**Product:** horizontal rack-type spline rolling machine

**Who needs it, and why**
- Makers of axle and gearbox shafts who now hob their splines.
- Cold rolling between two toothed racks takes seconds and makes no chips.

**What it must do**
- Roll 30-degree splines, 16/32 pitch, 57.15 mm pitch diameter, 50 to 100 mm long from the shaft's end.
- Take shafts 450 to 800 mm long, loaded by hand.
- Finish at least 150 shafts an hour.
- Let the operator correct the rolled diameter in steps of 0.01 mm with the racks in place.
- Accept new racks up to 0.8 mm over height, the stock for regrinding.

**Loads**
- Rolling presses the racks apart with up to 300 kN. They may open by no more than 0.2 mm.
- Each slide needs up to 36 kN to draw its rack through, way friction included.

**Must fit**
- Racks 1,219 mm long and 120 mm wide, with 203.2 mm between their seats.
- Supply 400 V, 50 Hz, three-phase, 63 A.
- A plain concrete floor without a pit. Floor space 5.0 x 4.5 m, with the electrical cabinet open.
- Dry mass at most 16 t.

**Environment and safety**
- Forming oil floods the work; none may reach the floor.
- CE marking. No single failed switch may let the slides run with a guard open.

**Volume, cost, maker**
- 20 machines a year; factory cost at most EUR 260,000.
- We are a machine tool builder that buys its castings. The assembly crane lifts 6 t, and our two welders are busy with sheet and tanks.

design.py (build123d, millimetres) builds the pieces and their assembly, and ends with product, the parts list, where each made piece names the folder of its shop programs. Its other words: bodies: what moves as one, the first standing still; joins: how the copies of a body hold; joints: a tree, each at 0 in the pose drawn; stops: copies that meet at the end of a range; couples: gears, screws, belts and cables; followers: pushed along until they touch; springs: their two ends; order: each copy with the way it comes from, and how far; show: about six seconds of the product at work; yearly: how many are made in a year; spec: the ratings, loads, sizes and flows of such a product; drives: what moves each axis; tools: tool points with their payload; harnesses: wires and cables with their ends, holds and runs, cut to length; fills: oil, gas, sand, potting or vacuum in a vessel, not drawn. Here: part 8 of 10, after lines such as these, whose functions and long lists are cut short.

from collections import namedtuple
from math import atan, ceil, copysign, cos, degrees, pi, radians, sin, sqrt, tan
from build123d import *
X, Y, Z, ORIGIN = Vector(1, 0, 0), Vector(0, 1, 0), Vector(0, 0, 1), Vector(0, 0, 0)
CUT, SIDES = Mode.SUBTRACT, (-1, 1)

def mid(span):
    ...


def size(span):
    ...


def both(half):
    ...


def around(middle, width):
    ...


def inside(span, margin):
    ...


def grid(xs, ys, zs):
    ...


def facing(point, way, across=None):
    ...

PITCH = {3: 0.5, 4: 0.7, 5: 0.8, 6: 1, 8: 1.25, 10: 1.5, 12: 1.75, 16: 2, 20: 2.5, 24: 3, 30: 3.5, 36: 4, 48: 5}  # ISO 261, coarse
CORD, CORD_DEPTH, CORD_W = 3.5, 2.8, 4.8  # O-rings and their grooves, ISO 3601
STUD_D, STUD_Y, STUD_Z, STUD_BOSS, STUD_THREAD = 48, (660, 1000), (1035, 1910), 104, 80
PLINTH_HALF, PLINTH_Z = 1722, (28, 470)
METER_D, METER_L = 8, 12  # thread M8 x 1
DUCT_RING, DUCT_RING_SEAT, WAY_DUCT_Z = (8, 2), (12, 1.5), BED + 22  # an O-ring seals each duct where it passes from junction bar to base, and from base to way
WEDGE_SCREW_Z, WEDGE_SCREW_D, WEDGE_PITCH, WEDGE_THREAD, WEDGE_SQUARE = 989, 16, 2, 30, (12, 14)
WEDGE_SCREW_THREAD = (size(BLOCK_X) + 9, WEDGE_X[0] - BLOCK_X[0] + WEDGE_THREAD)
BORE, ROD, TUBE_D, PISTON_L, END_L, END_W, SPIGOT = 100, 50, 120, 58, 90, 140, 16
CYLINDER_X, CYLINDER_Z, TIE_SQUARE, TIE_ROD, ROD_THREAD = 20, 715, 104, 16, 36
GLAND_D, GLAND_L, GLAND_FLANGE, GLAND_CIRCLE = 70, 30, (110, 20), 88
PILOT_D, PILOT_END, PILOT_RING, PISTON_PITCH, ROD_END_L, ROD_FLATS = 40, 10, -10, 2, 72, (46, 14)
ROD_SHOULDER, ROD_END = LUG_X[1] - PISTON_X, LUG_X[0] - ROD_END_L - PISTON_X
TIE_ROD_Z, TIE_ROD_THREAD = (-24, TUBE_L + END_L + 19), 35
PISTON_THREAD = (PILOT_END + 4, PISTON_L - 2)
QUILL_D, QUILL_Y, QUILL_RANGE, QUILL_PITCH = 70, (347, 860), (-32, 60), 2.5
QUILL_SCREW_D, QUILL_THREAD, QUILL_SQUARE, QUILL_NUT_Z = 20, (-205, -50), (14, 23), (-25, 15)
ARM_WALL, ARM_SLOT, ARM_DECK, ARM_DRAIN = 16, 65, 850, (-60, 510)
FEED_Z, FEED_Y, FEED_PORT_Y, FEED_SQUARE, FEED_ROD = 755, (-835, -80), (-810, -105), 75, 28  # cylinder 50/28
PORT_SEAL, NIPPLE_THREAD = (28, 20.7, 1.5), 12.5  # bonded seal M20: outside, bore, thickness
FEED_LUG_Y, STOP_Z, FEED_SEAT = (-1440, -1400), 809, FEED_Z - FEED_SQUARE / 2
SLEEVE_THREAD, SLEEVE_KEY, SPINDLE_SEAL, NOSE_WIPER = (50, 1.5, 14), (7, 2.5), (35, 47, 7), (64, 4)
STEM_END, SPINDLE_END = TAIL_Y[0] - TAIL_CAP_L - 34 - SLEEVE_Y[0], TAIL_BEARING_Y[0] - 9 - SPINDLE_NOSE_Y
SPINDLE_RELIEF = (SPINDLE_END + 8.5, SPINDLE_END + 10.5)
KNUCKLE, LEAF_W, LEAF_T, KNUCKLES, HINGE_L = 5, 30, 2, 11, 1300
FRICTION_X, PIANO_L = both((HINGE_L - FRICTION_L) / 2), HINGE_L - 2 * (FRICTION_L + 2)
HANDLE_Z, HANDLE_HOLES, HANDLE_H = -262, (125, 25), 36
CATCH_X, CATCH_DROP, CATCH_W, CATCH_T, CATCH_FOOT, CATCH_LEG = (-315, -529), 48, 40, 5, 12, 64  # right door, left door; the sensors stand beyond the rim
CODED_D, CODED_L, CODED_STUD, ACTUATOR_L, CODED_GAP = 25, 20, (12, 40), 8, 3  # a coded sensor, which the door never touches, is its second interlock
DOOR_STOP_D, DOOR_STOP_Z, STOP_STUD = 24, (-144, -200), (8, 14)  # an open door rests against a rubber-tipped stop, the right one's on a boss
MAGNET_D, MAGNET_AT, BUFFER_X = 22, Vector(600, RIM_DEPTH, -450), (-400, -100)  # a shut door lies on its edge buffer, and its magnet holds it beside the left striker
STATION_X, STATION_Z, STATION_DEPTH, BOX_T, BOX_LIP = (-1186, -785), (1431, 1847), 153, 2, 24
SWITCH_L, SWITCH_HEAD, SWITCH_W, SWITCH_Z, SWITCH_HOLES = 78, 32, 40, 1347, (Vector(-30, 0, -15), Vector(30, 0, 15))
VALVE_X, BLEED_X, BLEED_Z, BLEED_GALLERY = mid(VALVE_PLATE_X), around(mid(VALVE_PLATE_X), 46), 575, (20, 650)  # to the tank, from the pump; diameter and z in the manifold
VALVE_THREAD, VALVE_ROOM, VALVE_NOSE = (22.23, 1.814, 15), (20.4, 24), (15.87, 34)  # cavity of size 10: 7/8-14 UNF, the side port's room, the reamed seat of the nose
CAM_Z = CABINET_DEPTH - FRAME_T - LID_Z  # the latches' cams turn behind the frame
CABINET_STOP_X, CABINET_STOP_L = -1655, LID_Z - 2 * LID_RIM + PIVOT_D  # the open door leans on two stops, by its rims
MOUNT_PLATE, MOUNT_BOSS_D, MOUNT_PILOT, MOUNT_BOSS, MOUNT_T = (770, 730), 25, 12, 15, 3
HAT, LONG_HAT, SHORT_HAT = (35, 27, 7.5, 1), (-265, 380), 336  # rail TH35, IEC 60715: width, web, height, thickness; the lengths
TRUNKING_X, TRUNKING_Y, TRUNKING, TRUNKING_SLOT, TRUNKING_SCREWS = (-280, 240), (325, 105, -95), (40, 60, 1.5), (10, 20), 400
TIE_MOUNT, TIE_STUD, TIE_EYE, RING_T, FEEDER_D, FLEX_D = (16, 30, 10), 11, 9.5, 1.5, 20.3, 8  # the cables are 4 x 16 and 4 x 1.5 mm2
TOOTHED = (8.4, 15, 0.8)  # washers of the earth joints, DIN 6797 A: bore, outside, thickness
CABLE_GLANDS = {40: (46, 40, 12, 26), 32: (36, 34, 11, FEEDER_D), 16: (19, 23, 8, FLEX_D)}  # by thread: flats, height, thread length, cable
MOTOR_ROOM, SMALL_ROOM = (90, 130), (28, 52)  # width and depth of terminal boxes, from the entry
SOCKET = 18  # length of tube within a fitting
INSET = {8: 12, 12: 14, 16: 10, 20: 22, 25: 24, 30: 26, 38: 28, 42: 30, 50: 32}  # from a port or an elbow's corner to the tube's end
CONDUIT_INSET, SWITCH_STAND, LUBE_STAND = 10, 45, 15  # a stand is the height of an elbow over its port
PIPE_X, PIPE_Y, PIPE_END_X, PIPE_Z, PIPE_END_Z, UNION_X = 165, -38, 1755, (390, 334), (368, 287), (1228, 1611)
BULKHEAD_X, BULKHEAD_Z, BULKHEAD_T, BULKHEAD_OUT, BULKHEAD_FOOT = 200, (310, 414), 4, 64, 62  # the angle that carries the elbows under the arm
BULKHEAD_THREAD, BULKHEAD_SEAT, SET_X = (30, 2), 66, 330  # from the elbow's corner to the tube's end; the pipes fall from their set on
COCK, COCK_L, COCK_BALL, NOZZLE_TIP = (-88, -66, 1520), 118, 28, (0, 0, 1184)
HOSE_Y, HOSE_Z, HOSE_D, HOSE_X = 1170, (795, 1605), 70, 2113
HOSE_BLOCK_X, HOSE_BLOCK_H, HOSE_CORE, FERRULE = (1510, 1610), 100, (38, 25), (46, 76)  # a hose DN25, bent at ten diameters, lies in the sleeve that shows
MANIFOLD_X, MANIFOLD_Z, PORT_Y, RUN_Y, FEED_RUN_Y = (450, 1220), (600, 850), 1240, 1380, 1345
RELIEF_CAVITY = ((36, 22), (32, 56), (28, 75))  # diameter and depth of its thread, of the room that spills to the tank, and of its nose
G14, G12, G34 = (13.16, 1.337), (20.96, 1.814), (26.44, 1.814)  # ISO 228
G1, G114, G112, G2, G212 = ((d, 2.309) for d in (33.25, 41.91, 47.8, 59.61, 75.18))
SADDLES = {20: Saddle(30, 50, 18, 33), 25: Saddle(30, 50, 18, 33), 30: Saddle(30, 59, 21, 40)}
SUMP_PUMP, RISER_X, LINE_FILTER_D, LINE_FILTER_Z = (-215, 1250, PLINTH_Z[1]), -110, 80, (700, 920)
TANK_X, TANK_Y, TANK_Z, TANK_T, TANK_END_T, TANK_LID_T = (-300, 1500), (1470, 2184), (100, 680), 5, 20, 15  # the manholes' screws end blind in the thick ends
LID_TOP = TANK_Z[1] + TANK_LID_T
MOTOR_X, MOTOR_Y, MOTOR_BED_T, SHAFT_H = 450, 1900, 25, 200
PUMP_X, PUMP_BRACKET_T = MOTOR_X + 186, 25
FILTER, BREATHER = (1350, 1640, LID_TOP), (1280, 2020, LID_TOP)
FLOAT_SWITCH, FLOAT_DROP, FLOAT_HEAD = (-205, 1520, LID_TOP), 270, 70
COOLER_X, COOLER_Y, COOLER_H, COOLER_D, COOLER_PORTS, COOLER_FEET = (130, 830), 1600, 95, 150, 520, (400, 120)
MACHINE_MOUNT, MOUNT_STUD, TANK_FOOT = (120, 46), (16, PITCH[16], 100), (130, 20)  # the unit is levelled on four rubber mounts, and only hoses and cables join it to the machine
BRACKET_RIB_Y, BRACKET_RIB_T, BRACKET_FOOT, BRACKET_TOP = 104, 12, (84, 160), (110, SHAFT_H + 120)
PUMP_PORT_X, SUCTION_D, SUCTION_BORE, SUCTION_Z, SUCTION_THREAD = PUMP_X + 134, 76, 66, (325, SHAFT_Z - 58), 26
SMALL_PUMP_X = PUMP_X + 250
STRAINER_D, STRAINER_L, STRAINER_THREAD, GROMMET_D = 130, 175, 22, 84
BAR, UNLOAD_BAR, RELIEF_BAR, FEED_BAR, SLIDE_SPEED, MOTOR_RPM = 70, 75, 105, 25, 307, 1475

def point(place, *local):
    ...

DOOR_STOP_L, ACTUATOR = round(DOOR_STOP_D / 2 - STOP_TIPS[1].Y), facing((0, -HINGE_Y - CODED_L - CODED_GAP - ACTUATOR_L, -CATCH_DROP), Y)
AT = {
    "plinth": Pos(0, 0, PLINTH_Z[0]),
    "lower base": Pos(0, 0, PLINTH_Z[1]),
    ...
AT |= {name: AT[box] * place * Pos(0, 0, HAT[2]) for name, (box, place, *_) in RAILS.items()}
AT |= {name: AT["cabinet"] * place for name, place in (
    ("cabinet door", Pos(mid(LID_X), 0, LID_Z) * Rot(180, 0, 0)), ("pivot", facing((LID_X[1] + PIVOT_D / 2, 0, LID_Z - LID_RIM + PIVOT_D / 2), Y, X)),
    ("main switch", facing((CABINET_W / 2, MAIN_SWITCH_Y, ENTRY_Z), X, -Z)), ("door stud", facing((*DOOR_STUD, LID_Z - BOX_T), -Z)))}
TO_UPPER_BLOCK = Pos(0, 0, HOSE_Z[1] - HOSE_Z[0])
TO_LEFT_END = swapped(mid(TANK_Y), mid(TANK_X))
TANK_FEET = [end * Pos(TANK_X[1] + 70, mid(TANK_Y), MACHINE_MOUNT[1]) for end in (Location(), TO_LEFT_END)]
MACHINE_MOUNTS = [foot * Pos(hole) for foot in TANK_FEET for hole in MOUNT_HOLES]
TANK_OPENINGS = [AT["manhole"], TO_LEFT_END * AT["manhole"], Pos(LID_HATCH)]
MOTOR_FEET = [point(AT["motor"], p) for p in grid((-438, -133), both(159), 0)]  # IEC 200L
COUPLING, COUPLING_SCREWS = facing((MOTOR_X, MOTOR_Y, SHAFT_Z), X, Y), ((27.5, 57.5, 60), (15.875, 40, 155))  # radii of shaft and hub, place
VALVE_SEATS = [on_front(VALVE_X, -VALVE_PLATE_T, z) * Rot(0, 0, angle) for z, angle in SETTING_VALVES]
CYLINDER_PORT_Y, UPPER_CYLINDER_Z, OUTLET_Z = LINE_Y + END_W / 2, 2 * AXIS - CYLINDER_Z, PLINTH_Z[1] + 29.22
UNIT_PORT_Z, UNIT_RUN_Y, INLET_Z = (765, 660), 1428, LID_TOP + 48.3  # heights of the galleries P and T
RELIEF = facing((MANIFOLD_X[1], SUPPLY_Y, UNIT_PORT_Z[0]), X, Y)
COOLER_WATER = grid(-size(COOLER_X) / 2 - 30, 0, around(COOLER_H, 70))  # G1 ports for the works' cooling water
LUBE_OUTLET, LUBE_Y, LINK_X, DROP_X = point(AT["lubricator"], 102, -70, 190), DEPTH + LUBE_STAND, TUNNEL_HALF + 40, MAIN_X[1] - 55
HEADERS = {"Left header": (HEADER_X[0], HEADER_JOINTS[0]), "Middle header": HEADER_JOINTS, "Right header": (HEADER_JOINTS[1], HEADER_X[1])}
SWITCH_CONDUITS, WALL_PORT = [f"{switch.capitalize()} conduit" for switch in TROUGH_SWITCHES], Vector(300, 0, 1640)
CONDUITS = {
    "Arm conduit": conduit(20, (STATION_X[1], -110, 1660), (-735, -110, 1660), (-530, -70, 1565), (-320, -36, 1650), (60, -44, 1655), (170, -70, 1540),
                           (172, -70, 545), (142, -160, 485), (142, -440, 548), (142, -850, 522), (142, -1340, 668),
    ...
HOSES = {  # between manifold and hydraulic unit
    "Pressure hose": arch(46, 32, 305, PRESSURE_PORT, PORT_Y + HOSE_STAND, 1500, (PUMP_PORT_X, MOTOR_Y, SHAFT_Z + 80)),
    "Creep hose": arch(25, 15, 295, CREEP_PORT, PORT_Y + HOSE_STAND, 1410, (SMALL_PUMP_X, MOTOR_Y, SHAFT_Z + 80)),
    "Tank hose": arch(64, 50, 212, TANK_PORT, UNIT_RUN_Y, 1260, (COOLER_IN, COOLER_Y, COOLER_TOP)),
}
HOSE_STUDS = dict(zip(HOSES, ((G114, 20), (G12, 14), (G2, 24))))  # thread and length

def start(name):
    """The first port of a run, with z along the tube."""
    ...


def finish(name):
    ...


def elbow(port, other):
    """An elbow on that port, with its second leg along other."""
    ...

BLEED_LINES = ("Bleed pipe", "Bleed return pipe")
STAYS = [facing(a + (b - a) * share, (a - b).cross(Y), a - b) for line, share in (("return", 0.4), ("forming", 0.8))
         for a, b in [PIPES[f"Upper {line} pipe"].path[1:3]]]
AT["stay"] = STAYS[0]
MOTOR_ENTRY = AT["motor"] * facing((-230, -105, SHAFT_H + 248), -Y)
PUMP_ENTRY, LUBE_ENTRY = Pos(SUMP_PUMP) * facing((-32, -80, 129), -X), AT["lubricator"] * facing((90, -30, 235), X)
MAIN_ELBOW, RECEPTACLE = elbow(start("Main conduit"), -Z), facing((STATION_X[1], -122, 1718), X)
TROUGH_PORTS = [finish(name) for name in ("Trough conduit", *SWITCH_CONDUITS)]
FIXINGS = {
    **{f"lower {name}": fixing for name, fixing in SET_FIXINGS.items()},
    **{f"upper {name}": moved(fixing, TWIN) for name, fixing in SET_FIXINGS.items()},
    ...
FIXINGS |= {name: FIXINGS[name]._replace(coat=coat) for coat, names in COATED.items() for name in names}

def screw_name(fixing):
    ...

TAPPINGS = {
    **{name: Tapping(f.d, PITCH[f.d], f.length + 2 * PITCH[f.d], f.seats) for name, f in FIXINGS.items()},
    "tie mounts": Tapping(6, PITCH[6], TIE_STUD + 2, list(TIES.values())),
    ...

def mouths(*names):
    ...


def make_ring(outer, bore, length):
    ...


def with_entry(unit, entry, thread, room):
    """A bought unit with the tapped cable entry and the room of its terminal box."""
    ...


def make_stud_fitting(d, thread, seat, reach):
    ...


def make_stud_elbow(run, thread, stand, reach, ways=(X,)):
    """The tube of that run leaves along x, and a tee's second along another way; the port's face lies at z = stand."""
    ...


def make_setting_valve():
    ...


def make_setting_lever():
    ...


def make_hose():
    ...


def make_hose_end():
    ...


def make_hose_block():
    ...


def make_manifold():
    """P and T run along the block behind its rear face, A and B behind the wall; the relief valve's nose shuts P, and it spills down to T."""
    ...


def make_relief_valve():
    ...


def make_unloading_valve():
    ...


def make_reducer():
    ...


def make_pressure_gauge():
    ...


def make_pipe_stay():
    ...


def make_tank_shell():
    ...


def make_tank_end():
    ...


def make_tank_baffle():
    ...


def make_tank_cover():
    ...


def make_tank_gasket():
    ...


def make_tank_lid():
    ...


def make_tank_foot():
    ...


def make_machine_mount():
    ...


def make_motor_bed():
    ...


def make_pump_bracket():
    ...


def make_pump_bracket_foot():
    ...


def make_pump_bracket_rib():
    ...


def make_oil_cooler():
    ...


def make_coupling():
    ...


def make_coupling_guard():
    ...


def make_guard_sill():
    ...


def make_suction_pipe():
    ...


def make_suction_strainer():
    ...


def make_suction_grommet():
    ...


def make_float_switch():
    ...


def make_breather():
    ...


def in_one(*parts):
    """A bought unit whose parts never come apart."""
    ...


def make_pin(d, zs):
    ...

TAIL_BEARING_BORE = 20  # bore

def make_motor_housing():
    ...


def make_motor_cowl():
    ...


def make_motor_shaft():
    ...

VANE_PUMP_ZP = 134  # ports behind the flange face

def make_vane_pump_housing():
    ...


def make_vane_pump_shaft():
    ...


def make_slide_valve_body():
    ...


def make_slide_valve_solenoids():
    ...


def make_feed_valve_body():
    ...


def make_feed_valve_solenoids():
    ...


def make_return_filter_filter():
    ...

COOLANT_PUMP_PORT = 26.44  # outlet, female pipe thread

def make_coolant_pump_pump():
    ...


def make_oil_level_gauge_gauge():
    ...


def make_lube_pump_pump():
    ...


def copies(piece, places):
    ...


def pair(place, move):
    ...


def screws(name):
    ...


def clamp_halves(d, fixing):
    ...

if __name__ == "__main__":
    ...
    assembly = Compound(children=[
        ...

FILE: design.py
        *copies(make_stud_elbow("Bleed pipe", G34[0], MANIFOLD_Z[0] - BLEED_Z, 16), [elbow(finish(line), Z) for line in BLEED_LINES]),  # Bleed elbow
        *copies(make_setting_valve(), VALVE_SEATS),  # Setting valve
        *copies(make_setting_lever(), VALVE_SEATS),  # Setting lever
        Pos(HOSE_BLOCK_X[1], HOSE_Y, HOSE_Z[0]) * make_hose(),  # Hose
        *copies(make_hose_end(), [facing(p, X) for p in grid(HOSE_BLOCK_X[1], HOSE_Y, HOSE_Z)]),  # Hose end
        *copies(make_hose_block(), pair(AT["hose block"], TO_UPPER_BLOCK)),  # Hose block
        AT["manifold"] * make_manifold(),  # Manifold
        RELIEF * make_relief_valve(),  # Relief valve
        AT["unloader"] * make_unloading_valve(),  # Unloading valve
        AT["reducer"] * make_reducer(),  # Reducing valve
        mouths("gauge")[0] * make_pressure_gauge(),  # Pressure gauge
        *copies(make_pipe_stay(), STAYS),  # Pipe stay
        *clamp_halves(30, "pipe clamp 1"),  # Clamp half 30
        *clamp_halves(25, "top clamps"),  # Clamp half 25
        *clamp_halves(20, "side clamps"),  # Clamp half 20
        AT["slide valve"] * in_one(make_slide_valve_body(), make_slide_valve_solenoids()),  # Slide valve
        AT["feed valve"] * in_one(make_feed_valve_body(), make_feed_valve_solenoids()),  # Feed valve
        Pos(SUMP_PUMP) * with_entry(make_coolant_pump_pump(), Pos(SUMP_PUMP).inverse() * PUMP_ENTRY, 16, SMALL_ROOM),  # Sump pump
        AT["lubricator"] * with_entry(make_lube_pump_pump(), AT["lubricator"].inverse() * LUBE_ENTRY, 16, SMALL_ROOM),  # Lubricator
        AT["tank"] * make_tank_shell(),  # Tank shell
        *copies(make_tank_end(), pair(AT["tank end"], TO_LEFT_END)),  # Tank end
        AT["tank lid"] * make_tank_lid(),  # Tank lid
        AT["baffle"] * make_tank_baffle(),  # Tank baffle
        *copies(make_tank_gasket(), TANK_OPENINGS),  # Tank gasket
        *copies(make_tank_cover(), TANK_OPENINGS),  # Tank cover
        AT["cooler"] * make_oil_cooler(),  # Oil cooler
        *copies(make_tank_foot(), TANK_FEET),  # Tank foot
        *copies(make_machine_mount(), MACHINE_MOUNTS),  # Machine mount
        AT["motor bed"] * make_motor_bed(),  # Motor bed
        AT["pump bracket"] * make_pump_bracket(),  # Pump bracket
        AT["pump bracket"] * make_pump_bracket_foot(),  # Pump bracket foot
        *copies(make_pump_bracket_rib(), [AT["pump bracket"] * Pos(0, y) for y in both(BRACKET_RIB_Y)]),  # Pump bracket rib
        AT["motor"] * with_entry(in_one(make_motor_housing(), make_motor_cowl()), AT["motor"].inverse() * MOTOR_ENTRY, 32, MOTOR_ROOM),  # Motor housing
        AT["motor"] * make_motor_shaft(),  # Motor shaft
        AT["pump"] * make_vane_pump_housing(),  # Pump housing
        AT["pump"] * make_vane_pump_shaft(),  # Pump shaft
        COUPLING * make_coupling(),  # Coupling
        *copies(make_pin(16, (-65, 0)), [Pos(p + 43 * Z) for p in MOTOR_FEET]),  # Motor stud
        AT["motor"] * make_coupling_guard(),  # Coupling guard
        AT["motor"] * make_guard_sill(),  # Guard sill
        Pos(PUMP_PORT_X, MOTOR_Y, SUCTION_Z[0]) * make_suction_pipe(),  # Suction pipe
        Pos(PUMP_PORT_X, MOTOR_Y, SUCTION_Z[0]) * make_suction_strainer(),  # Suction strainer
        Pos(PUMP_PORT_X, MOTOR_Y, LID_TOP) * make_suction_grommet(),  # Suction grommet
        Pos(FLOAT_SWITCH) * make_float_switch(),  # Float switch
        Pos(BREATHER) * make_breather(),  # Breather
        *copies(make_stud_fitting(50, G2[0], INSET[50], 24), (finish("Cooler pipe"), start("Cooler pipe"))),  # Filter fitting
        AT["filter"] * make_return_filter_filter(),  # Return filter
        AT["level gauge"] * make_oil_level_gauge_gauge(),  # Level gauge
        *copies(make_ring(32, 12, 12), [AT["level gauge"] * facing((0, y, -TANK_T), -Z) for y in both(127)]),  # Gauge boss
        *screws("Cap screw M5x90"),  # Cap screw M5x90
        *screws("Cap screw M6x20"),  # Cap screw M6x20
        *screws("Cap screw M6x45"),  # Cap screw M6x45
        *screws("Cap screw M10x25"),  # Cap screw M10x25
        *screws("Cap screw M10x35"),  # Cap screw M10x35
        *screws("Cap screw M10x90"),  # Cap screw M10x90
        *screws("Cap screw M10x150"),  # Cap screw M10x150
        *screws("Cap screw M12x60"),  # Cap screw M12x60
        *screws("Cap screw M12x130"),  # Cap screw M12x130
        *screws("Cap screw M16x45"),  # Cap screw M16x45
        *screws("Cap screw M16x55"),  # Cap screw M16x55
        *screws("Cap screw M16x60"),  # Cap screw M16x60
        *screws("Cap screw M16x110"),  # Cap screw M16x110
        *screws("Cap screw M24x80"),  # Cap screw M24x80
        *screws("Cap screw M24x180"),  # Cap screw M24x180
        *screws("Bright cap screw M5x50"),  # Bright cap screw M5x50
        *screws("Bright cap screw M5x70"),  # Bright cap screw M5x70
        *screws("Bright cap screw M6x30"),  # Bright cap screw M6x30
        *screws("Bright cap screw M8x16"),  # Bright cap screw M8x16
        *screws("Bright cap screw M8x35"),  # Bright cap screw M8x35
        *screws("Bright cap screw M10x45"),  # Bright cap screw M10x45
        *screws("White cap screw M10x16"),  # White cap screw M10x16
        *screws("White cap screw M12x35"),  # White cap screw M12x35
        *screws("White cap screw M20x55"),  # White cap screw M20x55
        *screws("White cap screw M20x70"),  # White cap screw M20x70
        *screws("Button screw M3x8"),  # Button screw M3x8
        *screws("Button screw M4x10"),  # Button screw M4x10
        *screws("Button screw M5x10"),  # Button screw M5x10
        *screws("Button screw M6x14"),  # Button screw M6x14
        *screws("White button screw M4x6"),  # White button screw M4x6
        *screws("White button screw M6x14"),  # White button screw M6x14
        *screws("Countersunk screw M4x16"),  # Countersunk screw M4x16
    ])


# ---------------------------------------------------------------- Product

IRON, DUCTILE, BRONZE = "cast iron GJL-300", "ductile iron GJS-600", "bronze CuSn12"
S235, S355, SHEET, GALVANISED, ALUMINIUM = "mild steel S235", "structural steel S355", "steel DC01", "galvanised steel DX51D", "aluminium 5052-H32"
MAIN_MOTOR = "three-phase motor IEC 200L B3, 30 kW, 1475 rpm, 400 V, terminal box tapped M32"
LIMIT_SWITCH = "limit switch 40 wide, roller lever, 2 NC 2 NO, 240 V 3 A"
PIANO_HINGE = f"continuous hinge 60 x 2, {PIANO_L} long, aluminium, weld-on"
FRICTION_HINGE = "one-way torque hinge 98 x 60, 9 N m, aluminium weld-on leaves, steel cartridge pushed in after painting"
DOOR_SENSOR = "coded magnetic safety switch 25, stud M12 x 1, switches at 8 mm, with actuator and lead, 24 V"
SETTING_VALVE = "pressure-compensated flow regulator cartridge size 10, 7/8-14 UNF, 0 to 50 L/min, with seals, lever with friction detent"

HOSE = "hydraulic hose assembly DN25 2SN in burst sleeve 70, swivel ends G1, 1700 mm, 165 bar, least bend radius 300"
VANE_PUMP = "double vane pump 136 + 21 cm3, SAE C, 175 bar"
ROLLER_BEARING = "sealed two-row cylindrical roller bearing NNF 5020, 100 x 150 x 67, greased, with snap ring grooves, 550 kN static"
C45, ALLOY, CASE = "steel C45", "alloy steel 42CrMo4", "case-hardening steel 16MnCr5"
WHITE, SLATE, BLUE, OCHRE, YELLOW, ORANGE = "#dddcd7 paint", "#26333f paint", "#66798a paint", "#7a6224 paint", "#bfa62e paint", "#e0662c plastic"
STEEL, BRIGHT, BLACK = "steel", "zinc steel", "blackened steel"
COATS = {"white": WHITE, "bright": BRIGHT}
GREY, OILED, WORN, RUSTY = "#6d6b70 steel", "#47454a steel", "#6b5d52 steel", "#45332c steel"


def thread(d, pitch, first, last, outside):
    return {"male": outside, "d": d, "pitch": pitch, "from": list(first), "to": list(last)}


def male(d, pitch, *zs):
    return thread(d, pitch, *grid(0, 0, zs), True)


def female(d, pitch, *zs):
    return thread(d, pitch, *grid(0, 0, zs), False)


def planned(name, piece):
    d, pitch, depth, places = TAPPINGS[name]
    return [thread(d, pitch, *(point(AT[piece].inverse() * mouth, 0, 0, z) for z in (0, -depth)), False) for mouth in places]


def tapped(lid, box):
    return [thread(5, 0.8, point(AT[box].inverse() * seat, 0, 0, -2), point(AT[box].inverse() * seat, 0, 0, -12), False) for seat in FIXINGS[lid].seats]


def hubs(box, wall, *ports):
    return [thread(20, 1.5, *(point(AT[box].inverse() * port, 0, 0, z) for z in (0, -wall)), False) for port in ports]


def cable_entry(unit, entry, d):
    return thread(d, 1.5, *(point(unit.inverse() * entry, 0, 0, z) for z in (0, -6)), False)


def made(material, finish, **more):
    return {"material": material, "finish": finish, **more}


def bought(name, material, finish, grams, *threads):
    return {"bought": name, "material": material, "finish": finish, "grams": grams, **({"threads": list(threads)} if threads else {})}


def unit_hose(name, words, grams):
    pipe_thread, reach = HOSE_STUDS[name]
    ends = [Pos(-HOSES[name].path[0]) * end(name) for end in (start, finish)]
    return bought(words, "rubber NBR", "black rubber", grams, *(thread(*pipe_thread, end.position, point(end, 0, 0, -reach), True) for end in ends))


def flexible_conduit(name):
    run = CONDUITS[name]
    length = int(round(sum((b - a).length for a, b in zip(run.path, run.path[1:])), -1))
    return bought(f"liquid-tight flexible conduit {run.d}, {length} long", "TPE", "#dddcd7 plastic", length * run.d // 100)


PIECES = {
    "Plinth": made(IRON, SLATE, threads=planned("jacks", "plinth")),
    "Floor pad": made(S235, RUSTY),
    "Levelling screw": {"bought": "ISO4017 M30x90", "finish": SLATE},
    "Levelling nut": {"bought": "ISO4035 M30", "finish": SLATE},
    "Pipe plug": bought("taper screw plug DIN906 R3/4, steel, hexagon socket 12", S235, BLACK, 40, male(*G34, -12, 0)),
    "Sight glass": bought("oil sight glass G1, window 26", "aluminium", "aluminium", 45, male(*G1, -14, 0)),
    "Sump gasket": made("rubber NBR", "black rubber"),
    "Sump cover": made(S235, SLATE),
    "Core plug": bought("taper screw plug DIN906 R1 1/4, steel, hexagon socket 22", S235, WHITE, 145, male(*G114, -ARM_WALL, 0)),
    "Lower base": made(IRON, WHITE, threads=planned("studs", "lower base")),
    "Upper base": made(IRON, WHITE),
    "Dowel": {"bought": "ISO2338 16x50", "finish": STEEL},
    "Metering unit": bought("screw-in oil metering unit M8 x 1 with screen and check valve, 1.5 cm3/min at 20 bar, self-locking with a thread locker patch", "brass", "brass", 4.5,
                            male(METER_D, 1, 0.5 - METER_L, -0.5)),
    "Gear oil tube": made(S235, WHITE),
    "Duct plug": bought("taper screw plug DIN906 M10x1, steel, hexagon socket 5", S235, BLACK, 3.9, male(10, 1, -8, 0)),
    "Metering cartridge": bought("oil metering cartridge M10 x 1 with screen, check valve, sealing ring and nose O-ring, 3 cm3/min at 20 bar", "brass", "brass", 15, male(10, 1, -8, 0)),
    **{f"{side} junction bar": made(S235, BLACK) for side in ("Lower", "Upper")},
    "Stud": made(ALLOY, BLACK, threads=[male(STUD_D, 5, 0, STUD_THREAD), male(STUD_D, 5, size(STUD_Z) - STUD_THREAD, size(STUD_Z))]),
    "Stud nut": bought("collar nut DIN 6331 M48, class 10", "steel", WHITE, 1900, female(STUD_D, PITCH[STUD_D], 0, 1.5 * STUD_D)),
    "Eye bolt": bought("eye bolt DIN580 M30, 3200 kg", "steel", WHITE, 1600, male(30, 3.5, -45, 0)),
    "Right tie bar": made(C45, WHITE),
    "Left tie bar": made(C45, WHITE),
    "Tie key": made(C45, STEEL),
    "Splash strip": made(S235, WHITE),
    "Dog guard": made(S235, BLACK),
    "Tie bar plate": made(S235, WHITE),
    "Hatch": made(S235, WHITE),
    "Rear cover": made(S235, WHITE),
    "Name plate": made(ALUMINIUM, "#8f9096 paint"),
    "Number plate": made(ALUMINIUM, "black paint"),
    "Warning plate": made(ALUMINIUM, "#c3cad6 paint"),
    "Badge": made("brass C260", "brass"),
    "Right gutter": made(SHEET, SLATE),
    "Left gutter": made(SHEET, SLATE),
    "Gutter end": made(SHEET, SLATE),
    "Gutter spout": made(S235, SLATE),
    "Right drip strip": made(SHEET, WHITE),
    "Left drip strip": made(SHEET, WHITE),
    "End gutter": made(SHEET, WHITE),
    "End cover": made(S235, WHITE, inside=OCHRE),
    "Ledge": made(S235, OCHRE),
    "Flap": made("rubber NBR", "#3a2a26 rubber"),
    "Back sheet": made(S235, OCHRE),
    "Shelf": made(S235, YELLOW),
    "Shelf bracket": made(S235, OCHRE),
    "Door rail": made(ALUMINIUM, WHITE),
    "Door": made(ALUMINIUM, WHITE),
    "Left door": made(ALUMINIUM, WHITE),
    "Door striker": made(ALUMINIUM, WHITE),
    "Catch plate": made(ALUMINIUM, WHITE),
    "Door sensor": bought(DOOR_SENSOR, "stainless steel", STEEL, 70, male(CODED_STUD[0], 1, -CODED_STUD[1], 0)),
    "Door actuator": bought(DOOR_SENSOR, "stainless steel", STEEL, 28, male(5, PITCH[5], -CATCH_T, 0)),
    "Door magnet": bought("rubber-coated pot magnet 22 x 6, tapped M4, 38 N", "steel", "white rubber", 10, female(4, PITCH[4], 0, 5)),
    "Edge buffer": bought(f"edge buffer profile 16 x 6 for sheet of 2, {size(BUFFER_X)} long", "rubber NBR", "black rubber", 28),
    "Fixed friction leaf": bought(FRICTION_HINGE, ALUMINIUM, WHITE, 85),
    "Moving friction leaf": bought(FRICTION_HINGE, ALUMINIUM, WHITE, 35),
    **{name: bought(f"wall door stop {length:g} long with stud M8 and cushioned tip", "steel", WHITE, 2 * length, male(8, PITCH[8], -STOP_STUD[1], 0))
       for name, length in (("Door stop", DOOR_STOP_L), ("Cabinet door stop", CABINET_STOP_L))},
    "Fixed hinge leaf": bought(PIANO_HINGE, ALUMINIUM, WHITE, 380),
    "Moving hinge leaf": bought(PIANO_HINGE, ALUMINIUM, WHITE, 290),
    "Door handle": bought("pull handle 125, four M4", "aluminium", "black plastic", 110, *(thread(4, 0.7, p, p - 6 * Y, False) for p in grid(both(HANDLE_HOLES[0] / 2), KNUCKLE, around(HANDLE_Z, HANDLE_HOLES[1])))),
    "Way": made(ALLOY, OILED),
    "Duct O-ring": {"bought": f"ORING {DUCT_RING[0]}x{DUCT_RING[1]}", "material": "rubber NBR"},
    "Way cap": bought("brass cap 26 x 5.8 for the counterbore of a guideway screw", "brass", OILED, 26),
    "Upper front way": made(ALLOY, WHITE),
    "Retainer": made(ALLOY, OILED),
    "Lower slide": made(DUCTILE, OILED),
    "Upper slide": made(DUCTILE, OILED),
    "Bearing plate": made(BRONZE, "bronze"),
    "Gib": made(BRONZE, "bronze"),
    "Gib spacer": made(C45, STEEL),
    "Slide wiper": bought("way wiper strip 25 high, 98 long", "rubber NBR on a steel back", "black rubber", 22),
    "Thrust key": bought("parallel key DIN6885 A 22 x 14 x 90, steel C45", C45, STEEL, 206),
    "Splash tray": made(S235, WHITE),
    "Trip dog": made(C45, STEEL),
    "Rack holder": made(ALLOY, GREY),
    "Wedge": made(ALLOY, GREY, threads=planned("wedge", "wedge")),
    "Rack seat": made(ALLOY, GREY),
    "Forming rack": made("tool steel D2", GREY),
    "Rack clamp": made(C45, STEEL),
    "End block": made(C45, GREY),
    "Wedge screw": made(C45, STEEL, threads=[male(WEDGE_SCREW_D, WEDGE_PITCH, *WEDGE_SCREW_THREAD)]),
    "Wedge dial": made(C45, BLACK),
    "Dial pin": bought("slotted spring pin ISO 8752 6 x 50, heavy duty, 26.04 kN", "spring steel", BLACK, 7),
    "Wedge scale": made("stainless steel 304", STEEL),
    "Scale spacer": bought("spacer sleeve 8 x 5.3, 56 long", "steel", BLACK, 12),
    "Wedge index": made("stainless steel 304", STEEL),
    "Timing rack": made(CASE, OILED),
    "Timing shim": made("stainless steel 304", STEEL),
    "Cylinder head": made(S355, STEEL, threads=planned("tie rods", "head")),
    "Cylinder cap": made(S355, STEEL),
    "Cylinder tube": made(S355, STEEL),
    "Tie rod": made(ALLOY, STEEL, threads=[male(TIE_ROD, 2, *sorted(zs)) for zs in zip(TIE_ROD_Z, inside(TIE_ROD_Z, TIE_ROD_THREAD))]),
    "Nut M16": {"bought": "ISO4032 M16", "finish": STEEL},
    "Piston": made(DUCTILE, STEEL, threads=[female(ROD_THREAD, PISTON_PITCH, PILOT_END, PISTON_L)]),
    "Piston rod": made(C45, "chrome", threads=[male(ROD_THREAD, PISTON_PITCH, *PISTON_THREAD), male(ROD_THREAD, 4, ROD_END, ROD_END + ROD_END_L + 10)]),
    "Set screw M8x25": {"bought": "ISO4026 M8x25", "finish": BLACK},
    "Guide tape": bought("piston guide tape 9.7 x 2.5, bronze-filled PTFE, cut for a bore of 100", "PTFE", "#6b4a2b plastic", 23),
    "Piston O-ring": {"bought": f"ORING {PILOT_D - 6}x{CORD}", "material": "rubber NBR"},
    "Tube O-ring": {"bought": f"ORING {BORE - 6}x{CORD}", "material": "rubber NBR"},
    "Gland O-ring": {"bought": f"ORING {GLAND_D - 6}x{CORD}", "material": "rubber NBR"},
    "Rod gland": made(BRONZE, "bronze"),
    "Rod wiper": bought("rod wiper 50 x 58 x 8, polyurethane", "rubber PU", "blue rubber", 4),
    "Rod washer": {"bought": "ISO7089 M36", "finish": STEEL},
    "Rod nut": {"bought": "ISO4032 M36", "finish": STEEL},
    "Rod seal": bought("hydraulic rod seal 50 x 60 x 7, polyurethane u-cup, 400 bar", "rubber PU", "blue rubber", 5.81),
    "Piston seal": bought("hydraulic piston seal 100 x 85 x 12, double-acting, 400 bar", "rubber PU", "blue rubber", 30),
    "Timing gear": made(ALLOY, OILED),
    "Gear bracket": made(C45, OILED),
    "Gear cap": made(C45, BLACK),
    "Gear bearing inner ring": bought(ROLLER_BEARING, "bearing steel 100Cr6", STEEL, 1400),
    "Gear bearing outer ring": bought(ROLLER_BEARING, "bearing steel 100Cr6", STEEL, 2600),
    "Gear snap ring": {**bought("snap ring WRE 150, 2.5 thick", "spring steel", BLACK, 46), "flexible": True},
    "Headstock housing": made(IRON, OCHRE),
    "Quill": made(CASE, OILED),
    "Quill key": made(C45, STEEL),
    "Quill nut": made(BRONZE, "bronze", threads=[female(QUILL_SCREW_D, QUILL_PITCH, *QUILL_NUT_Z)]),
    "Quill screw": made(C45, STEEL, threads=[male(QUILL_SCREW_D, QUILL_PITCH, *QUILL_THREAD)]),
    "Headstock cap": made(C45, WHITE),
    "Screw bush": bought("sintered bronze bush 20 x 24 x 25", "sintered bronze", "bronze", 24),
    "Clamp ring": bought("shaft collar 20 x 40 x 15, M6", "steel", BLACK, 100, thread(6, 1, (10, 0, 7.5), (20, 0, 7.5), False)),
    "Set screw M6x10": {"bought": "ISO4026 M6x10", "finish": BLACK},
    "Thrust housing washer": bought("axial ball bearing 51104 to DIN 711", "steel", STEEL, 14),
    "Thrust shaft washer": bought("axial ball bearing 51104 to DIN 711", "steel", STEEL, 25),
    "Head centre": bought("dead centre Morse 4, 60 degrees, long", "steel", STEEL, 930),
    "Arm": made(IRON, WHITE, threads=planned("stop screw", "arm")),
    "Arm end plate": made(S235, WHITE),
    "Switch bracket": made(S235, RUSTY),
    "Keeper": made(C45, WORN),
    "Right arm guard": made(S235, BLUE),
    "Left arm guard": made(S235, BLUE),
    "Carriage": made(C45, WORN),
    "Carriage wiper": bought("way wiper strip 18 high, 28 long", "rubber NBR on a steel back", "black rubber", 4.5),
    "Feed lug": made(S355, STEEL),
    "Feed cylinder": bought("hydraulic cylinder 50/28 x 457, tie rods, end feet, stop tube, 160 bar", "steel", "black paint", 11500, *(thread(20, 1.5, p, p - 16 * X, False) for p in grid(FEED_SQUARE / 2, [y - FEED_Y[0] for y in FEED_PORT_Y], 0))),
    "Feed rod": bought("hydraulic cylinder 50/28 x 457, tie rods, end feet, stop tube, 160 bar", "steel", "chrome", 4400, male(20, 2.5, FEED_LUG_Y[1] - FEED_Y[0] - 62, FEED_LUG_Y[1] - FEED_Y[0] - 30)),
    "Feed rod nut": {"bought": "ISO4032 M20", "finish": STEEL},
    "Stop screw": {"bought": "ROD M16x180", "finish": RUSTY},
    "T-nut": bought("T-slot nut DIN508 M10, slot 12", "steel", BLACK, 20, female(10, 1.5, -7, 7)),
    "Washer M10": {"bought": "ISO7089 M10", "finish": STEEL},
    "Carriage dog": made(C45, "#7d5638 paint"),
    "Sensor flag": made(S235, "#7d5638 paint"),
    "Tailstock": made(IRON, BLUE),
    "Tailstock dowel": {"bought": "ISO2338 12x24", "finish": STEEL},
    "Tail bushing": made(BRONZE, "bronze"),
    "Sleeve key": bought("dog point set screw ISO 4028 M10 x 16", "steel", BLACK, 7, male(10, 1.5, 6, 16)),
    "Tail cap": made(C45, BLUE),
    "Nose cap": made(C45, BLUE),
    "Sleeve wiper": bought("wiper ring 56 x 64 x 4", "rubber NBR", "black rubber", 3),
    "Tail sleeve": made(CASE, STEEL, threads=[female(*SLEEVE_THREAD[:2], 0, SLEEVE_THREAD[2])]),
    "Spindle seal": bought("rotary shaft seal 35 x 47 x 7", "rubber NBR", "black rubber", 8),
    "Sleeve cap": made(C45, STEEL, threads=[male(*SLEEVE_THREAD[:2], 3, SLEEVE_THREAD[2] - 2), male(12, 1.75, STEM_END, STEM_END + 40)]),
    "Sleeve nut": bought("thin hexagon nut M12, 6 high, self-locking with a thread locker patch", "steel", STEEL, 8, female(12, PITCH[12], 0, 6)),
    "Tail spring": made("spring steel", STEEL),
    "Tail spindle": made(CASE, STEEL, threads=[male(TAIL_BEARING_BORE, 1, SPINDLE_END, mid(SPINDLE_RELIEF))]),
    "Spindle spacer": made(C45, STEEL),
    "Outer spacer": made(C45, STEEL),
    "Tail bearing outer ring": bought("angular contact bearing 7204, 20 x 47 x 14, 40 deg", "steel", STEEL, 50),
    "Tail bearing inner ring": bought("angular contact bearing 7204, 20 x 47 x 14, 40 deg", "steel", STEEL, 61),
    "Spindle nut": bought("self-locking shaft nut GUK M20 x 1", "steel", STEEL, 24, female(20, 1, 0, 7.6)),
    "Tail centre": bought("dead centre Morse 2, 60 degrees", "steel", STEEL, 145),
    "Grease elbow": bought("elbow grease fitting M10 x 1", "steel", BRIGHT, 35, male(10, 1, -8, 0)),
    "Rest bracket": made(S235, WORN),
    "Rest foot": made(S235, WORN),
    "Rest gusset": made(S235, WORN),
    "Rest vee": made(S235, WORN),
    "Vee liner": made("PA6 cast", "#4f9a70 plastic"),
    "Station box": made(SHEET, WHITE),
    "Station panel": made(SHEET, WHITE),
    "Button guard": bought("flip cover for two 30 mm buttons", "steel", "#a51d25 paint", 95),
    "Guard hinge": bought("flip cover for two 30 mm buttons", "steel", BRIGHT, 25),
    "Push button": bought("push button 30 mm, momentary, 1 NO + 1 NC, 24 V", "PA6", "black plastic", 70, male(30, 1.5, 0, 12)),
    "Selector": bought("selector switch 30 mm, 3 positions, 2 NO, 24 V", "PA6", "black plastic", 80, male(30, 1.5, 0, 12)),
    "Lamp": bought("pilot lamp 30 mm, LED, 24 V", "PA6", "chrome", 60, male(30, 1.5, 0, 12)),
    "Green lens": bought("pilot lamp 30 mm, LED, 24 V", "PC", "#1d5c48 plastic", 8),
    "Red lens": bought("pilot lamp 30 mm, LED, 24 V", "PC", "#6e1019 plastic", 8),
    "Amber lens": bought("pilot lamp 30 mm, LED, 24 V", "PC", "#a85c14 plastic", 8),
    "White lens": bought("pilot lamp 30 mm, LED, 24 V", "PC", "#d8d8d2 plastic", 8),
    "Legend plate": bought("legend plate for 30 mm devices", "aluminium", "black plastic", 4),
    "Operator ring": bought("mounting ring for 30 mm devices", "zinc", "chrome", 25, female(30, 1.5, 1, 14)),
    "Blanking plug": bought("blanking plug 30 mm", "PA6", WHITE, 10),
    "Stop button": bought("emergency stop button 30 mm, 45 mm head, 2 NC", "PA6", "black plastic", 90, male(30, 1.5, 0, 12)),
    "Stop button head": bought("emergency stop button 30 mm, 45 mm head, 2 NC", "PA6", "#cf2a24 plastic", 15),
    "Receptacle": bought("panel receptacle M20 with cap, 5 poles", "aluminium", "aluminium", 180, male(20, 1.5, -10, 0)),
    "Stop box": bought("cast button box 95 x 105 x 120, one hole", "aluminium", WHITE, 700, *tapped("stop lid", "stop box"), *hubs("stop box", 4, finish("Stroke end conduit"))),
    "Stop box lid": bought("cast button box 95 x 105 x 120, one hole", "aluminium", WHITE, 100),
    "Junction box": bought("steel junction box 400 x 370 x 190, IP65", "steel", WHITE, 7000, *tapped("junction lid", "junction box")),
    "Junction box lid": bought("steel junction box 400 x 370 x 190, IP65", "steel", WHITE, 2300),
    "Cabinet": made(SHEET, WHITE),
    "Cabinet side": made(SHEET, WHITE),
    "Cabinet switch side": made(SHEET, WHITE),
    "Cabinet frame": made(S235, WHITE),
    "Cabinet door": made(SHEET, WHITE),
    "Door seal": bought("self-adhesive foam strip 15 x 7, 3300 long", "foam", "black rubber", 50),
    **{name: bought("cranked weld-on hinge 12 x 60 with knock-out pin, 30 kg a pair", S235, WHITE, grams) for name, grams in (("Fixed hinge half", 98), ("Moving hinge half", 18), ("Hinge pin", 15))},
    "Latch housing": bought("quarter-turn latch M22, square 8, cam 38", "zinc", "chrome", 22, male(22, 1.5, CAM_Z, 0)),
    "Latch cam": bought("quarter-turn latch M22, square 8, cam 38", "steel", BRIGHT, 42),
    "Latch nut": bought("quarter-turn latch M22, square 8, cam 38", "steel", BRIGHT, 10, female(22, 1.5, 0, 5)),
    "Earth stud": bought("earthing weld stud M8 x 12 with flange", S235, "copper", 11, male(8, PITCH[8], 4, 16)),
    "Earth spacer": bought("spacer sleeve 18 x 8.4, 10 long", "brass", BRIGHT, 17),
    "Toothed washer M8": bought(f"toothed lock washer DIN6797 A {TOOTHED[0]}", "spring steel", BRIGHT, 0.5),
    "Nut M8": {"bought": "ISO4032 M8", "finish": BRIGHT},
    "Plate boss": bought("blind weld bush M8, 25 x 15, with pilot", S235, WHITE, 54, female(8, 1.25, 0, MOUNT_BOSS)),
    "Mounting plate": made(GALVANISED, BRIGHT),
    "Long rail": bought(f"top-hat rail TH35 x 7.5, {size(LONG_HAT)} long", "steel", BRIGHT, 235),
    "Short rail": bought(f"top-hat rail TH35 x 7.5, {SHORT_HAT} long", "steel", BRIGHT, 120),
    **{name: bought(f"slotted wiring duct 40 x 60 with cover, {size(TRUNKING_X)} long", "PVC", "grey plastic", grams)
       for name, grams in (("Wiring duct", 130), ("Riser duct", 125), ("Duct cover", 60))},
    "Main switch": bought("main switch and circuit breaker 3-pole 63 A 400 V 25 kA, with lockable side handle and earth terminal", "PA6-GF30", "dark grey plastic", 1300,
                          *(thread(5, 0.8, p - BOX_T * Z, p - 11.5 * Z, False) for p in grid(both(26), both(45), 0))),
    "Switch handle": bought("main switch and circuit breaker 3-pole 63 A 400 V 25 kA, with lockable side handle and earth terminal", "PA6", "#cf2a24 plastic", 60),
    **{kind: bought(name, "PA6", finish, grams) for kind, name, finish, grams in (
        ("Line contactor", "contactor 3-pole 65 A, coil 24 V DC, 1 NC, with tap terminals", "dark grey plastic", 1100),
        ("Soft starter", "soft starter 63 A 400 V with bypass and overload trip, control 24 V", "dark grey plastic", 1350),
        ("Pump breaker", "motor circuit breaker 3-pole 0.63 A 400 V, with feeder terminal", "grey plastic", 280),
        ("Pump contactor", "miniature contactor 3-pole 6 A 400 V, 58 high, coil 24 V DC", "dark grey plastic", 220),
        ("Supply breaker", "circuit breaker 2-pole C4 400 V", "white plastic", 230),
        ("Control breaker", "electronic circuit breaker 1-pole 8 A 24 V DC", "white plastic", 115),
        ("Power supply", "rail power supply 400 V to 24 V 10 A 240 W", "aluminium", 1000),
        ("Safety relay", "safety relay 24 V, two channels, 2 NO 6 A", "yellow plastic", 190),
        ("Controller", "PLC CPU with two bus ports, 14 in, 10 relay out, 130 wide, 24 V", "dark grey plastic", 580),
        ("Bus coupler", "PLC bus coupler, 44 wide, 24 V", "dark grey plastic", 150),
        ("Panel module", "PLC input and output module, 16 in, 16 short-circuit proof out, 70 wide, 24 V", "dark grey plastic", 310),
        ("Input module", "PLC input module, 16 in, 45 wide, 24 V", "dark grey plastic", 210),
        ("Terminal strip", "strip of 16 rail terminals 2.5 mm2 24 A, with plug-in bridges", "grey plastic", 130),
        ("Supply terminals", "strip of 4 rail terminals 35 mm2 125 A, the earth terminal bonded to its rail", "grey plastic", 260),
        ("Earth block", "earth terminal block, 7 x 16 mm2, bonded to its rail", "#7fae3a plastic", 220))},
    "Cable gland M40": bought("nylon dome gland M40 x 1.5, with an insert for ten cables", "PA6", "grey plastic", 55, male(40, 1.5, -CABLE_GLANDS[40][2], 0)),
    "Cable gland M32": bought("nylon dome gland M32 x 1.5, long thread, closed to 20.3", "PA6", "grey plastic", 30, male(32, 1.5, -CABLE_GLANDS[32][2], 0)),
    "Lock nut M32": bought("hex lock nut M32x1.5, 36 across flats, 6 high", "PA6", "grey plastic", 3, female(32, 1.5, 0, 6)),
    "Cable gland M16": bought("nylon dome gland M16 x 1.5, closed to 8", "PA6", "grey plastic", 7, male(16, 1.5, -CABLE_GLANDS[16][2], 0)),
    "Tie mount": bought("screw-in cable tie mount 30 x 16 with stud M6", "PA6", "black plastic", 6, male(6, 1, -TIE_STUD, 0)),
    "Clinch nut M5": {"bought": "CLINCH M5", "finish": BRIGHT},
    "Wire trough": bought("steel wireway 54 x 44, 1000 long, four hubs M20", "steel", WHITE, 3300, *hubs("trough", 8, *TROUGH_PORTS)),
    "Conduit body": bought("conduit body, straight, M20", "aluminium", WHITE, 220, thread(20, 1.5, (-45, 0, 0), (45, 0, 0), False)),
    **{name: bought(LIMIT_SWITCH, "zinc", finish, grams, thread(20, 1.5, (-SWITCH_L / 2, 0, 0), (12 - SWITCH_L / 2, 0, 0), False))
       for name, finish, grams in (("Limit switch", "#a3a597 paint", 300), ("White limit switch", WHITE, 420))},
    "Switch head": bought(LIMIT_SWITCH, "zinc", "#8fa9a8 paint", 120),
    "Switch lever": bought(LIMIT_SWITCH, "steel", BRIGHT, 40),
    "Proximity switch": bought("inductive proximity switch 40 x 40 x 120, 24 V", "PBT-GF30", ORANGE, 240),
    "Gland 16": bought("conduit gland M20 for conduit 16", "zinc", WHITE, 60, male(20, 1.5, -8, 0)),
    "Gland 20": bought("conduit gland M20 for conduit 20", "zinc", WHITE, 60, male(20, 1.5, -8, 0)),
    "Arm conduit": flexible_conduit("Arm conduit"),
    "Wall conduit": flexible_conduit("Wall conduit"),
    "Station conduit": flexible_conduit("Station conduit"),
    "Trough conduit": flexible_conduit("Trough conduit"),
    "Sensor conduit": flexible_conduit("Sensor conduit"),
    "Left door conduit": flexible_conduit("Left door conduit"),
    "Stroke end conduit": flexible_conduit("Stroke end conduit"),
    "Switch conduit": flexible_conduit(SWITCH_CONDUITS[0]),
    "Arm feed pipe": made(S235, WHITE),
    "Arm return pipe": made(S235, WHITE),
    "Long return pipe": made(S235, SLATE),
    "Short return pipe": made(S235, SLATE),
    "Long feed pipe": made(S235, SLATE),
    "Short feed pipe": made(S235, SLATE),
    "Side return pipe": made(S235, SLATE),
    "Side feed pipe": made(S235, SLATE),
    "Lower forming pipe": made(S235, WHITE),
    "Lower return pipe": made(S235, WHITE),
    "Hose feed pipe": made(S235, WHITE),
    "Upper forming pipe": made(S235, WHITE),
    "Upper return pipe": made(S235, WHITE),
    "Cooler pipe": made(S235, WHITE),
    "Bleed pipe": made(S235, WHITE),
    "Bleed return pipe": made(S235, WHITE),
    "Sump pipe": made(S235, WHITE),
    "Forming oil pipe": made(S235, WHITE),
    "Main conduit": made(S235, WHITE),
    **{name: made(S235, WHITE) for name in HEADERS},
    "Arm lube line": made(S235, WHITE),
    "Lube feed line": made(S235, WHITE),
    "Lube link": made(S235, WHITE),
    "Lube cross line": made(S235, WHITE),
    "Lube drop line": made(S235, WHITE),
    "Main fitting": bought("stud coupling 30S, G1", "steel", BRIGHT, 280, male(*G1, -18, 0)),
    "Feed fitting": bought("stud coupling 20S, G1/2", "steel", BRIGHT, 190, male(*G12, -14, 0)),
    "Arm elbow": bought("elbow coupling 20S", "steel", WHITE, 300),
    "Plinth elbow": bought("elbow coupling 20S", "steel", SLATE, 300),
    "Bulkhead": made(S235, SLATE),
    "Bulkhead elbow": bought("bulkhead elbow coupling 20S", "steel", SLATE, 400, male(*BULKHEAD_THREAD, BULKHEAD_X - PIPE_X, BULKHEAD_SEAT + SOCKET / 2)),
    "Bulkhead nut": bought("hex lock nut M30x2, 41 across flats, 8 high", "steel", SLATE, 47, female(*BULKHEAD_THREAD, 0, 8)),
    "Tube nut": bought("union nut 20S with cutting ring", "steel", SLATE, 105, female(*BULKHEAD_THREAD, -6, SOCKET / 2)),
    "Pipe union": bought("straight coupling 20S", "steel", WHITE, 260),
    "Plinth union": bought("straight coupling 20S", "steel", SLATE, 260),
    "Port nipple": bought("stud standpipe 20 x 118, M20 x 1.5, with collar and hexagon 27", "steel", WHITE, 190, male(20, 1.5, -NIPPLE_THREAD, 0)),
    "Port seal": bought("bonded seal M20, 20.7 x 28 x 1.5, steel ring with NBR lip", "steel", BRIGHT, 3),
    "Feed throttle": bought("in-line flow regulator with check, 20S, 25 L/min", "steel", WHITE, 1100),
    "Return throttle": bought("in-line throttle check valve, 20S, 40 L/min", "steel", WHITE, 480),
    "Pipe clip": bought("pipe clamp 20 with foot", "PP", SLATE, 60),
    "Conduit clip": bought("conduit clip 20", "steel", WHITE, 18),
    "Stand-off clip": bought("stand-off conduit clip 20", "steel", WHITE, 21),
    "Tube clip": bought("stand-off tube clip 8", "steel", WHITE, 14),
    "Twin clip": bought("twin conduit clip 2 x 20", "steel", WHITE, 42),
    "Main conduit elbow": bought("pulling elbow M40 for conduit tube 42, with cover", "aluminium", WHITE, 400, male(40, 1.5, *around(MAIN_ELBOW.position.Z - STATION_Z[1] + 5, 10))),
    "Main conduit hub": bought("conduit hub M40 for tube 42", "aluminium", WHITE, 220, male(40, 1.5, -10, 0)),
    "Header elbow": bought("banjo elbow 20L, M20 x 1.5", "steel", WHITE, 210, male(20, 1.5, 24, 38)),
    "Header vent": bought("straight coupling 20L with air vent screw", "steel", WHITE, 290),
    "Sump pump elbow": bought("stud elbow 25S, G3/4", "steel", BRIGHT, 380, male(COOLANT_PUMP_PORT, 1.814, 35, 47)),
    "Line filter": bought("in-line oil filter G3/4, 80 L/min, 60 micron, 16 bar", "aluminium", "aluminium", 950,
                          female(*G34, 0, 18), female(*G34, size(LINE_FILTER_Z) - 18, size(LINE_FILTER_Z))),
    "Line fitting": bought("stud coupling 25S, G3/4", "steel", BRIGHT, 270, male(*G34, -16, 0)),
    "Switch elbow": bought("conduit elbow M20 for conduit 20", "zinc", WHITE, 130, male(20, 1.5, SWITCH_STAND, SWITCH_STAND + 8)),
    "Lube elbow": bought("banjo elbow 8L, M10 x 1", "steel", WHITE, 55, male(10, 1, LUBE_STAND, LUBE_STAND + 8)),
    "Lube tee": bought("banjo tee 8L, M10 x 1", "steel", WHITE, 75, male(10, 1, LUBE_STAND, LUBE_STAND + 8)),
    "Lube fitting": bought("stud coupling 8L, M10 x 1", "steel", BRIGHT, 35, male(10, 1, -8, 0)),
    "Lock nut M20": bought("hex lock nut M20x1.5, 24 across flats, 3 high", "brass", BRIGHT, 5, female(20, 1.5, 0, 3)),
    "Lock nut M40": bought("hex lock nut M40x1.5, 46 across flats, 5 high", "brass", BRIGHT, 24, female(40, 1.5, 0, 5)),
    "Oil cock": bought("ball valve G1/2 with union for tube 25, lever, 30 bar", "brass", WHITE, 620, female(*G12, -COCK_L, 14 - COCK_L)),
    "Cock lever": bought("ball valve G1/2 with union for tube 25, lever, 30 bar", "steel", WHITE, 40),
    "Nozzle": bought("bendable coolant nozzle G1/2, 290 long", "acetal (POM)", ORANGE, 110, male(*G12, 0, 12)),
    "Valve plate": made(S235, WHITE),
    "Setting valve": bought(SETTING_VALVE, "steel", WHITE, 260, male(*VALVE_THREAD[:2], 2 - VALVE_THREAD[2], 0)),
    "Setting lever": bought(SETTING_VALVE, "steel", WHITE, 200),
    "Hose": bought(HOSE, "rubber NBR", "#4b4738 rubber", 3400),
    "Hose end": bought(HOSE, "steel", BRIGHT, 600, male(*G1, -18, 0)),
    "Hose block": made(S355, WHITE),
    "Manifold": made(DUCTILE, STEEL),
    "Relief valve": bought(f"relief cartridge M36 x 2, 380 L/min, set to {RELIEF_BAR} bar, vented until its 24 V dc 12 W coil pulls in", "steel", BRIGHT, 1300, male(RELIEF_CAVITY[0][0], 2, -20, 0)),
    "Unloading valve": bought(f"unloading valve NG25 with check, 250 L/min, set to {UNLOAD_BAR} bar, vented until its 24 V dc 12 W coil pulls in", "cast iron", "dark grey paint", 12500),
    "Reducing valve": bought(f"pressure reducing sandwich plate NG6, 76 long, set to {FEED_BAR} bar", "cast iron", "dark grey paint", 1200),
    "Pressure gauge": bought("glycerine pressure gauge 63, 0 to 160 bar, G1/4 at the back", "stainless steel", "chrome", 230, male(*G14, -12, 0)),
    "Plate plug": bought("taper screw plug DIN906 R1/4, steel, hexagon socket 7", S235, BLACK, 8, male(*G14, -10, 0)),
    "Bleed elbow": bought("banjo elbow 25S, G3/4", "steel", BRIGHT, 340, male(*G34, *around(MANIFOLD_Z[0] - BLEED_Z + 8, 16))),
    "Pipe stay": made(S235, WHITE),
    **{f"Clamp half {d}": bought(f"half of a pipe clamp DIN 3015 for tube {d}", "PP", SLATE if d == 20 else "#1f7a3d plastic", 18) for d in SADDLES},
    "Slide valve": bought("directional valve NG25, 4/3 centred, 24 V dc, 450 L/min", "cast iron", "dark grey paint", 18000),
    "Feed valve": bought("directional valve NG6, 4/3 centred, 24 V dc, 60 L/min", "cast iron", "dark grey paint", 1970),
    "Sump pump": bought("coolant immersion pump 63 L/min, 350 deep, with suction screen, 180 W, 400 V", "cast iron", "grey paint", 7000, thread(COOLANT_PUMP_PORT, 1.814, *grid((70, 56), 0, OUTLET_Z - PLINTH_Z[1]), False),
                        cable_entry(Pos(SUMP_PUMP), PUMP_ENTRY, 16)),
    "Lubricator": bought("lubrication pump 3 L tank, 24 V 30 W, 20 bar, 0.2 L/min, with line filter and pressure switch", "aluminium and clear abs", "grey", 3200, cable_entry(AT["lubricator"], LUBE_ENTRY, 16),
                         thread(10, 1, *(point(AT["lubricator"].inverse(), LUBE_OUTLET + x * X) for x in (0, 10)), False)),
    "Tank shell": made(S235, SLATE),
    "Tank end": made(S235, SLATE),
    "Tank lid": made(S235, SLATE),
    "Tank foot": made(S235, SLATE),
    "Machine mount": bought("machine mount 120 with rubber pad, levelling stud M16, 700 kg", "steel", BRIGHT, 2000, male(*MOUNT_STUD[:2], 0, MOUNT_STUD[2] - 12)),
    "Tank baffle": made(S235, STEEL),
    "Tank gasket": made("rubber NBR", "black rubber"),
    "Tank cover": made(S235, SLATE),
    "Oil cooler": bought("shell and tube oil cooler 150 x 700, 15 kW, 400 L/min, with 3 bar bypass check, oil G2, water G1", "steel", "grey paint", 26000,
                         *(thread(*G2, *grid(x, 0, (2 * COOLER_H, 2 * COOLER_H - 26)), False) for x in both(COOLER_PORTS / 2)),
                         *(thread(*G1, mouth, mouth + 20 * X, False) for mouth in COOLER_WATER)),
    "Motor bed": made(S235, SLATE, threads=planned("motor studs", "motor bed")),
    "Pump bracket": made(S235, SLATE),
    "Pump bracket foot": made(S235, SLATE),
    "Pump bracket rib": made(S235, SLATE),
    "Motor housing": bought(MAIN_MOTOR, "cast iron", "grey paint", 174000, cable_entry(AT["motor"], MOTOR_ENTRY, 32)),
    "Motor shaft": bought(MAIN_MOTOR, "steel", STEEL, 71050),
    "Pump housing": bought(VANE_PUMP, "cast iron", "dark grey paint", 42000, thread(*G12, *grid(0, (80, 64), PUMP_X - SMALL_PUMP_X), False),
                           *(thread(*gas, *grid(0, (s * 80, s * 56), -VANE_PUMP_ZP), False) for s, gas in zip(SIDES, (G212, G114)))),
    "Pump shaft": bought(VANE_PUMP, "steel", STEEL, 490),
    "Coupling": bought("jaw coupling 55, bores 55 and 31.75 keyed, 685 N m", "cast iron", STEEL, 7000, *(thread(8, PITCH[8], (0, -shaft, z), (0, -hub, z), False) for shaft, hub, z in COUPLING_SCREWS)),
    "Motor stud": {"bought": "ROD M16x65", "finish": BRIGHT},
    "Coupling guard": made(SHEET, YELLOW),
    "Guard sill": made(SHEET, YELLOW),
    "Suction pipe": made(S235, SLATE, threads=[male(*G212, 0, SUCTION_THREAD), male(*G212, size(SUCTION_Z) - SUCTION_THREAD, size(SUCTION_Z))]),
    "Suction strainer": bought("suction strainer 2 1/2 inch BSP, 130 x 197, 300 L/min, 125 micron", "steel", BRIGHT, 1200, female(*G212, -2, STRAINER_THREAD)),
    "Suction grommet": bought("pipe grommet for tube 76, hole 84, plate 15, NBR", "rubber NBR", "black rubber", 40),
    "Float switch": bought("oil level and temperature switch G1, stem 270, opens at low level or 65 C, 24 V", "brass", "black plastic", 380, male(*G1, -14, 0)),
    "Breather": bought("filler breather G1 1/2, 10 micron", "steel", "chrome", 320, male(*G112, -15, 0)),
    "Pressure hose": unit_hose("Pressure hose", "hydraulic hose assembly DN32 compact spiral, swivel ends G1 1/4, 1700 mm, 210 bar, least bend radius 210", 5200),
    "Creep hose": unit_hose("Creep hose", "hydraulic hose assembly DN16 2SN, swivel ends G1/2, 1500 mm, 250 bar, least bend radius 200", 1500),
    "Tank hose": unit_hose("Tank hose", "return hose assembly DN50 SAE 100R4 with wire helix, swivel ends G2, 1400 mm, 7 bar, least bend radius 150", 5000),
    "Filter fitting": bought("stud coupling for tube 50, G2, 100 bar", "steel", BRIGHT, 950, male(*G2, -24, 0)),
    "Return filter": bought("tank-top return filter 500 L/min with bypass, G2, 10 micron", "aluminium", "aluminium", 5600, thread(*G2, *grid((120, 94), 0, INLET_Z - LID_TOP), False)),
    "Level gauge": bought("oil level gauge 254 mm centres, M12", "aluminium", "black", 238, *(thread(12, 1.75, (0, y, 0), (0, y, -21), True) for y in both(127))),
    "Gauge boss": bought("weld bush M12, 32 x 12", S235, STEEL, 65, female(12, 1.75, 0, 12)),
    **{screw_name(f): {"bought": f"{f.standard} M{f.d}x{f.length}", "finish": COATS.get(f.coat, BLACK if f.standard == "ISO4762" else BRIGHT)} for f in FIXINGS.values()},
}
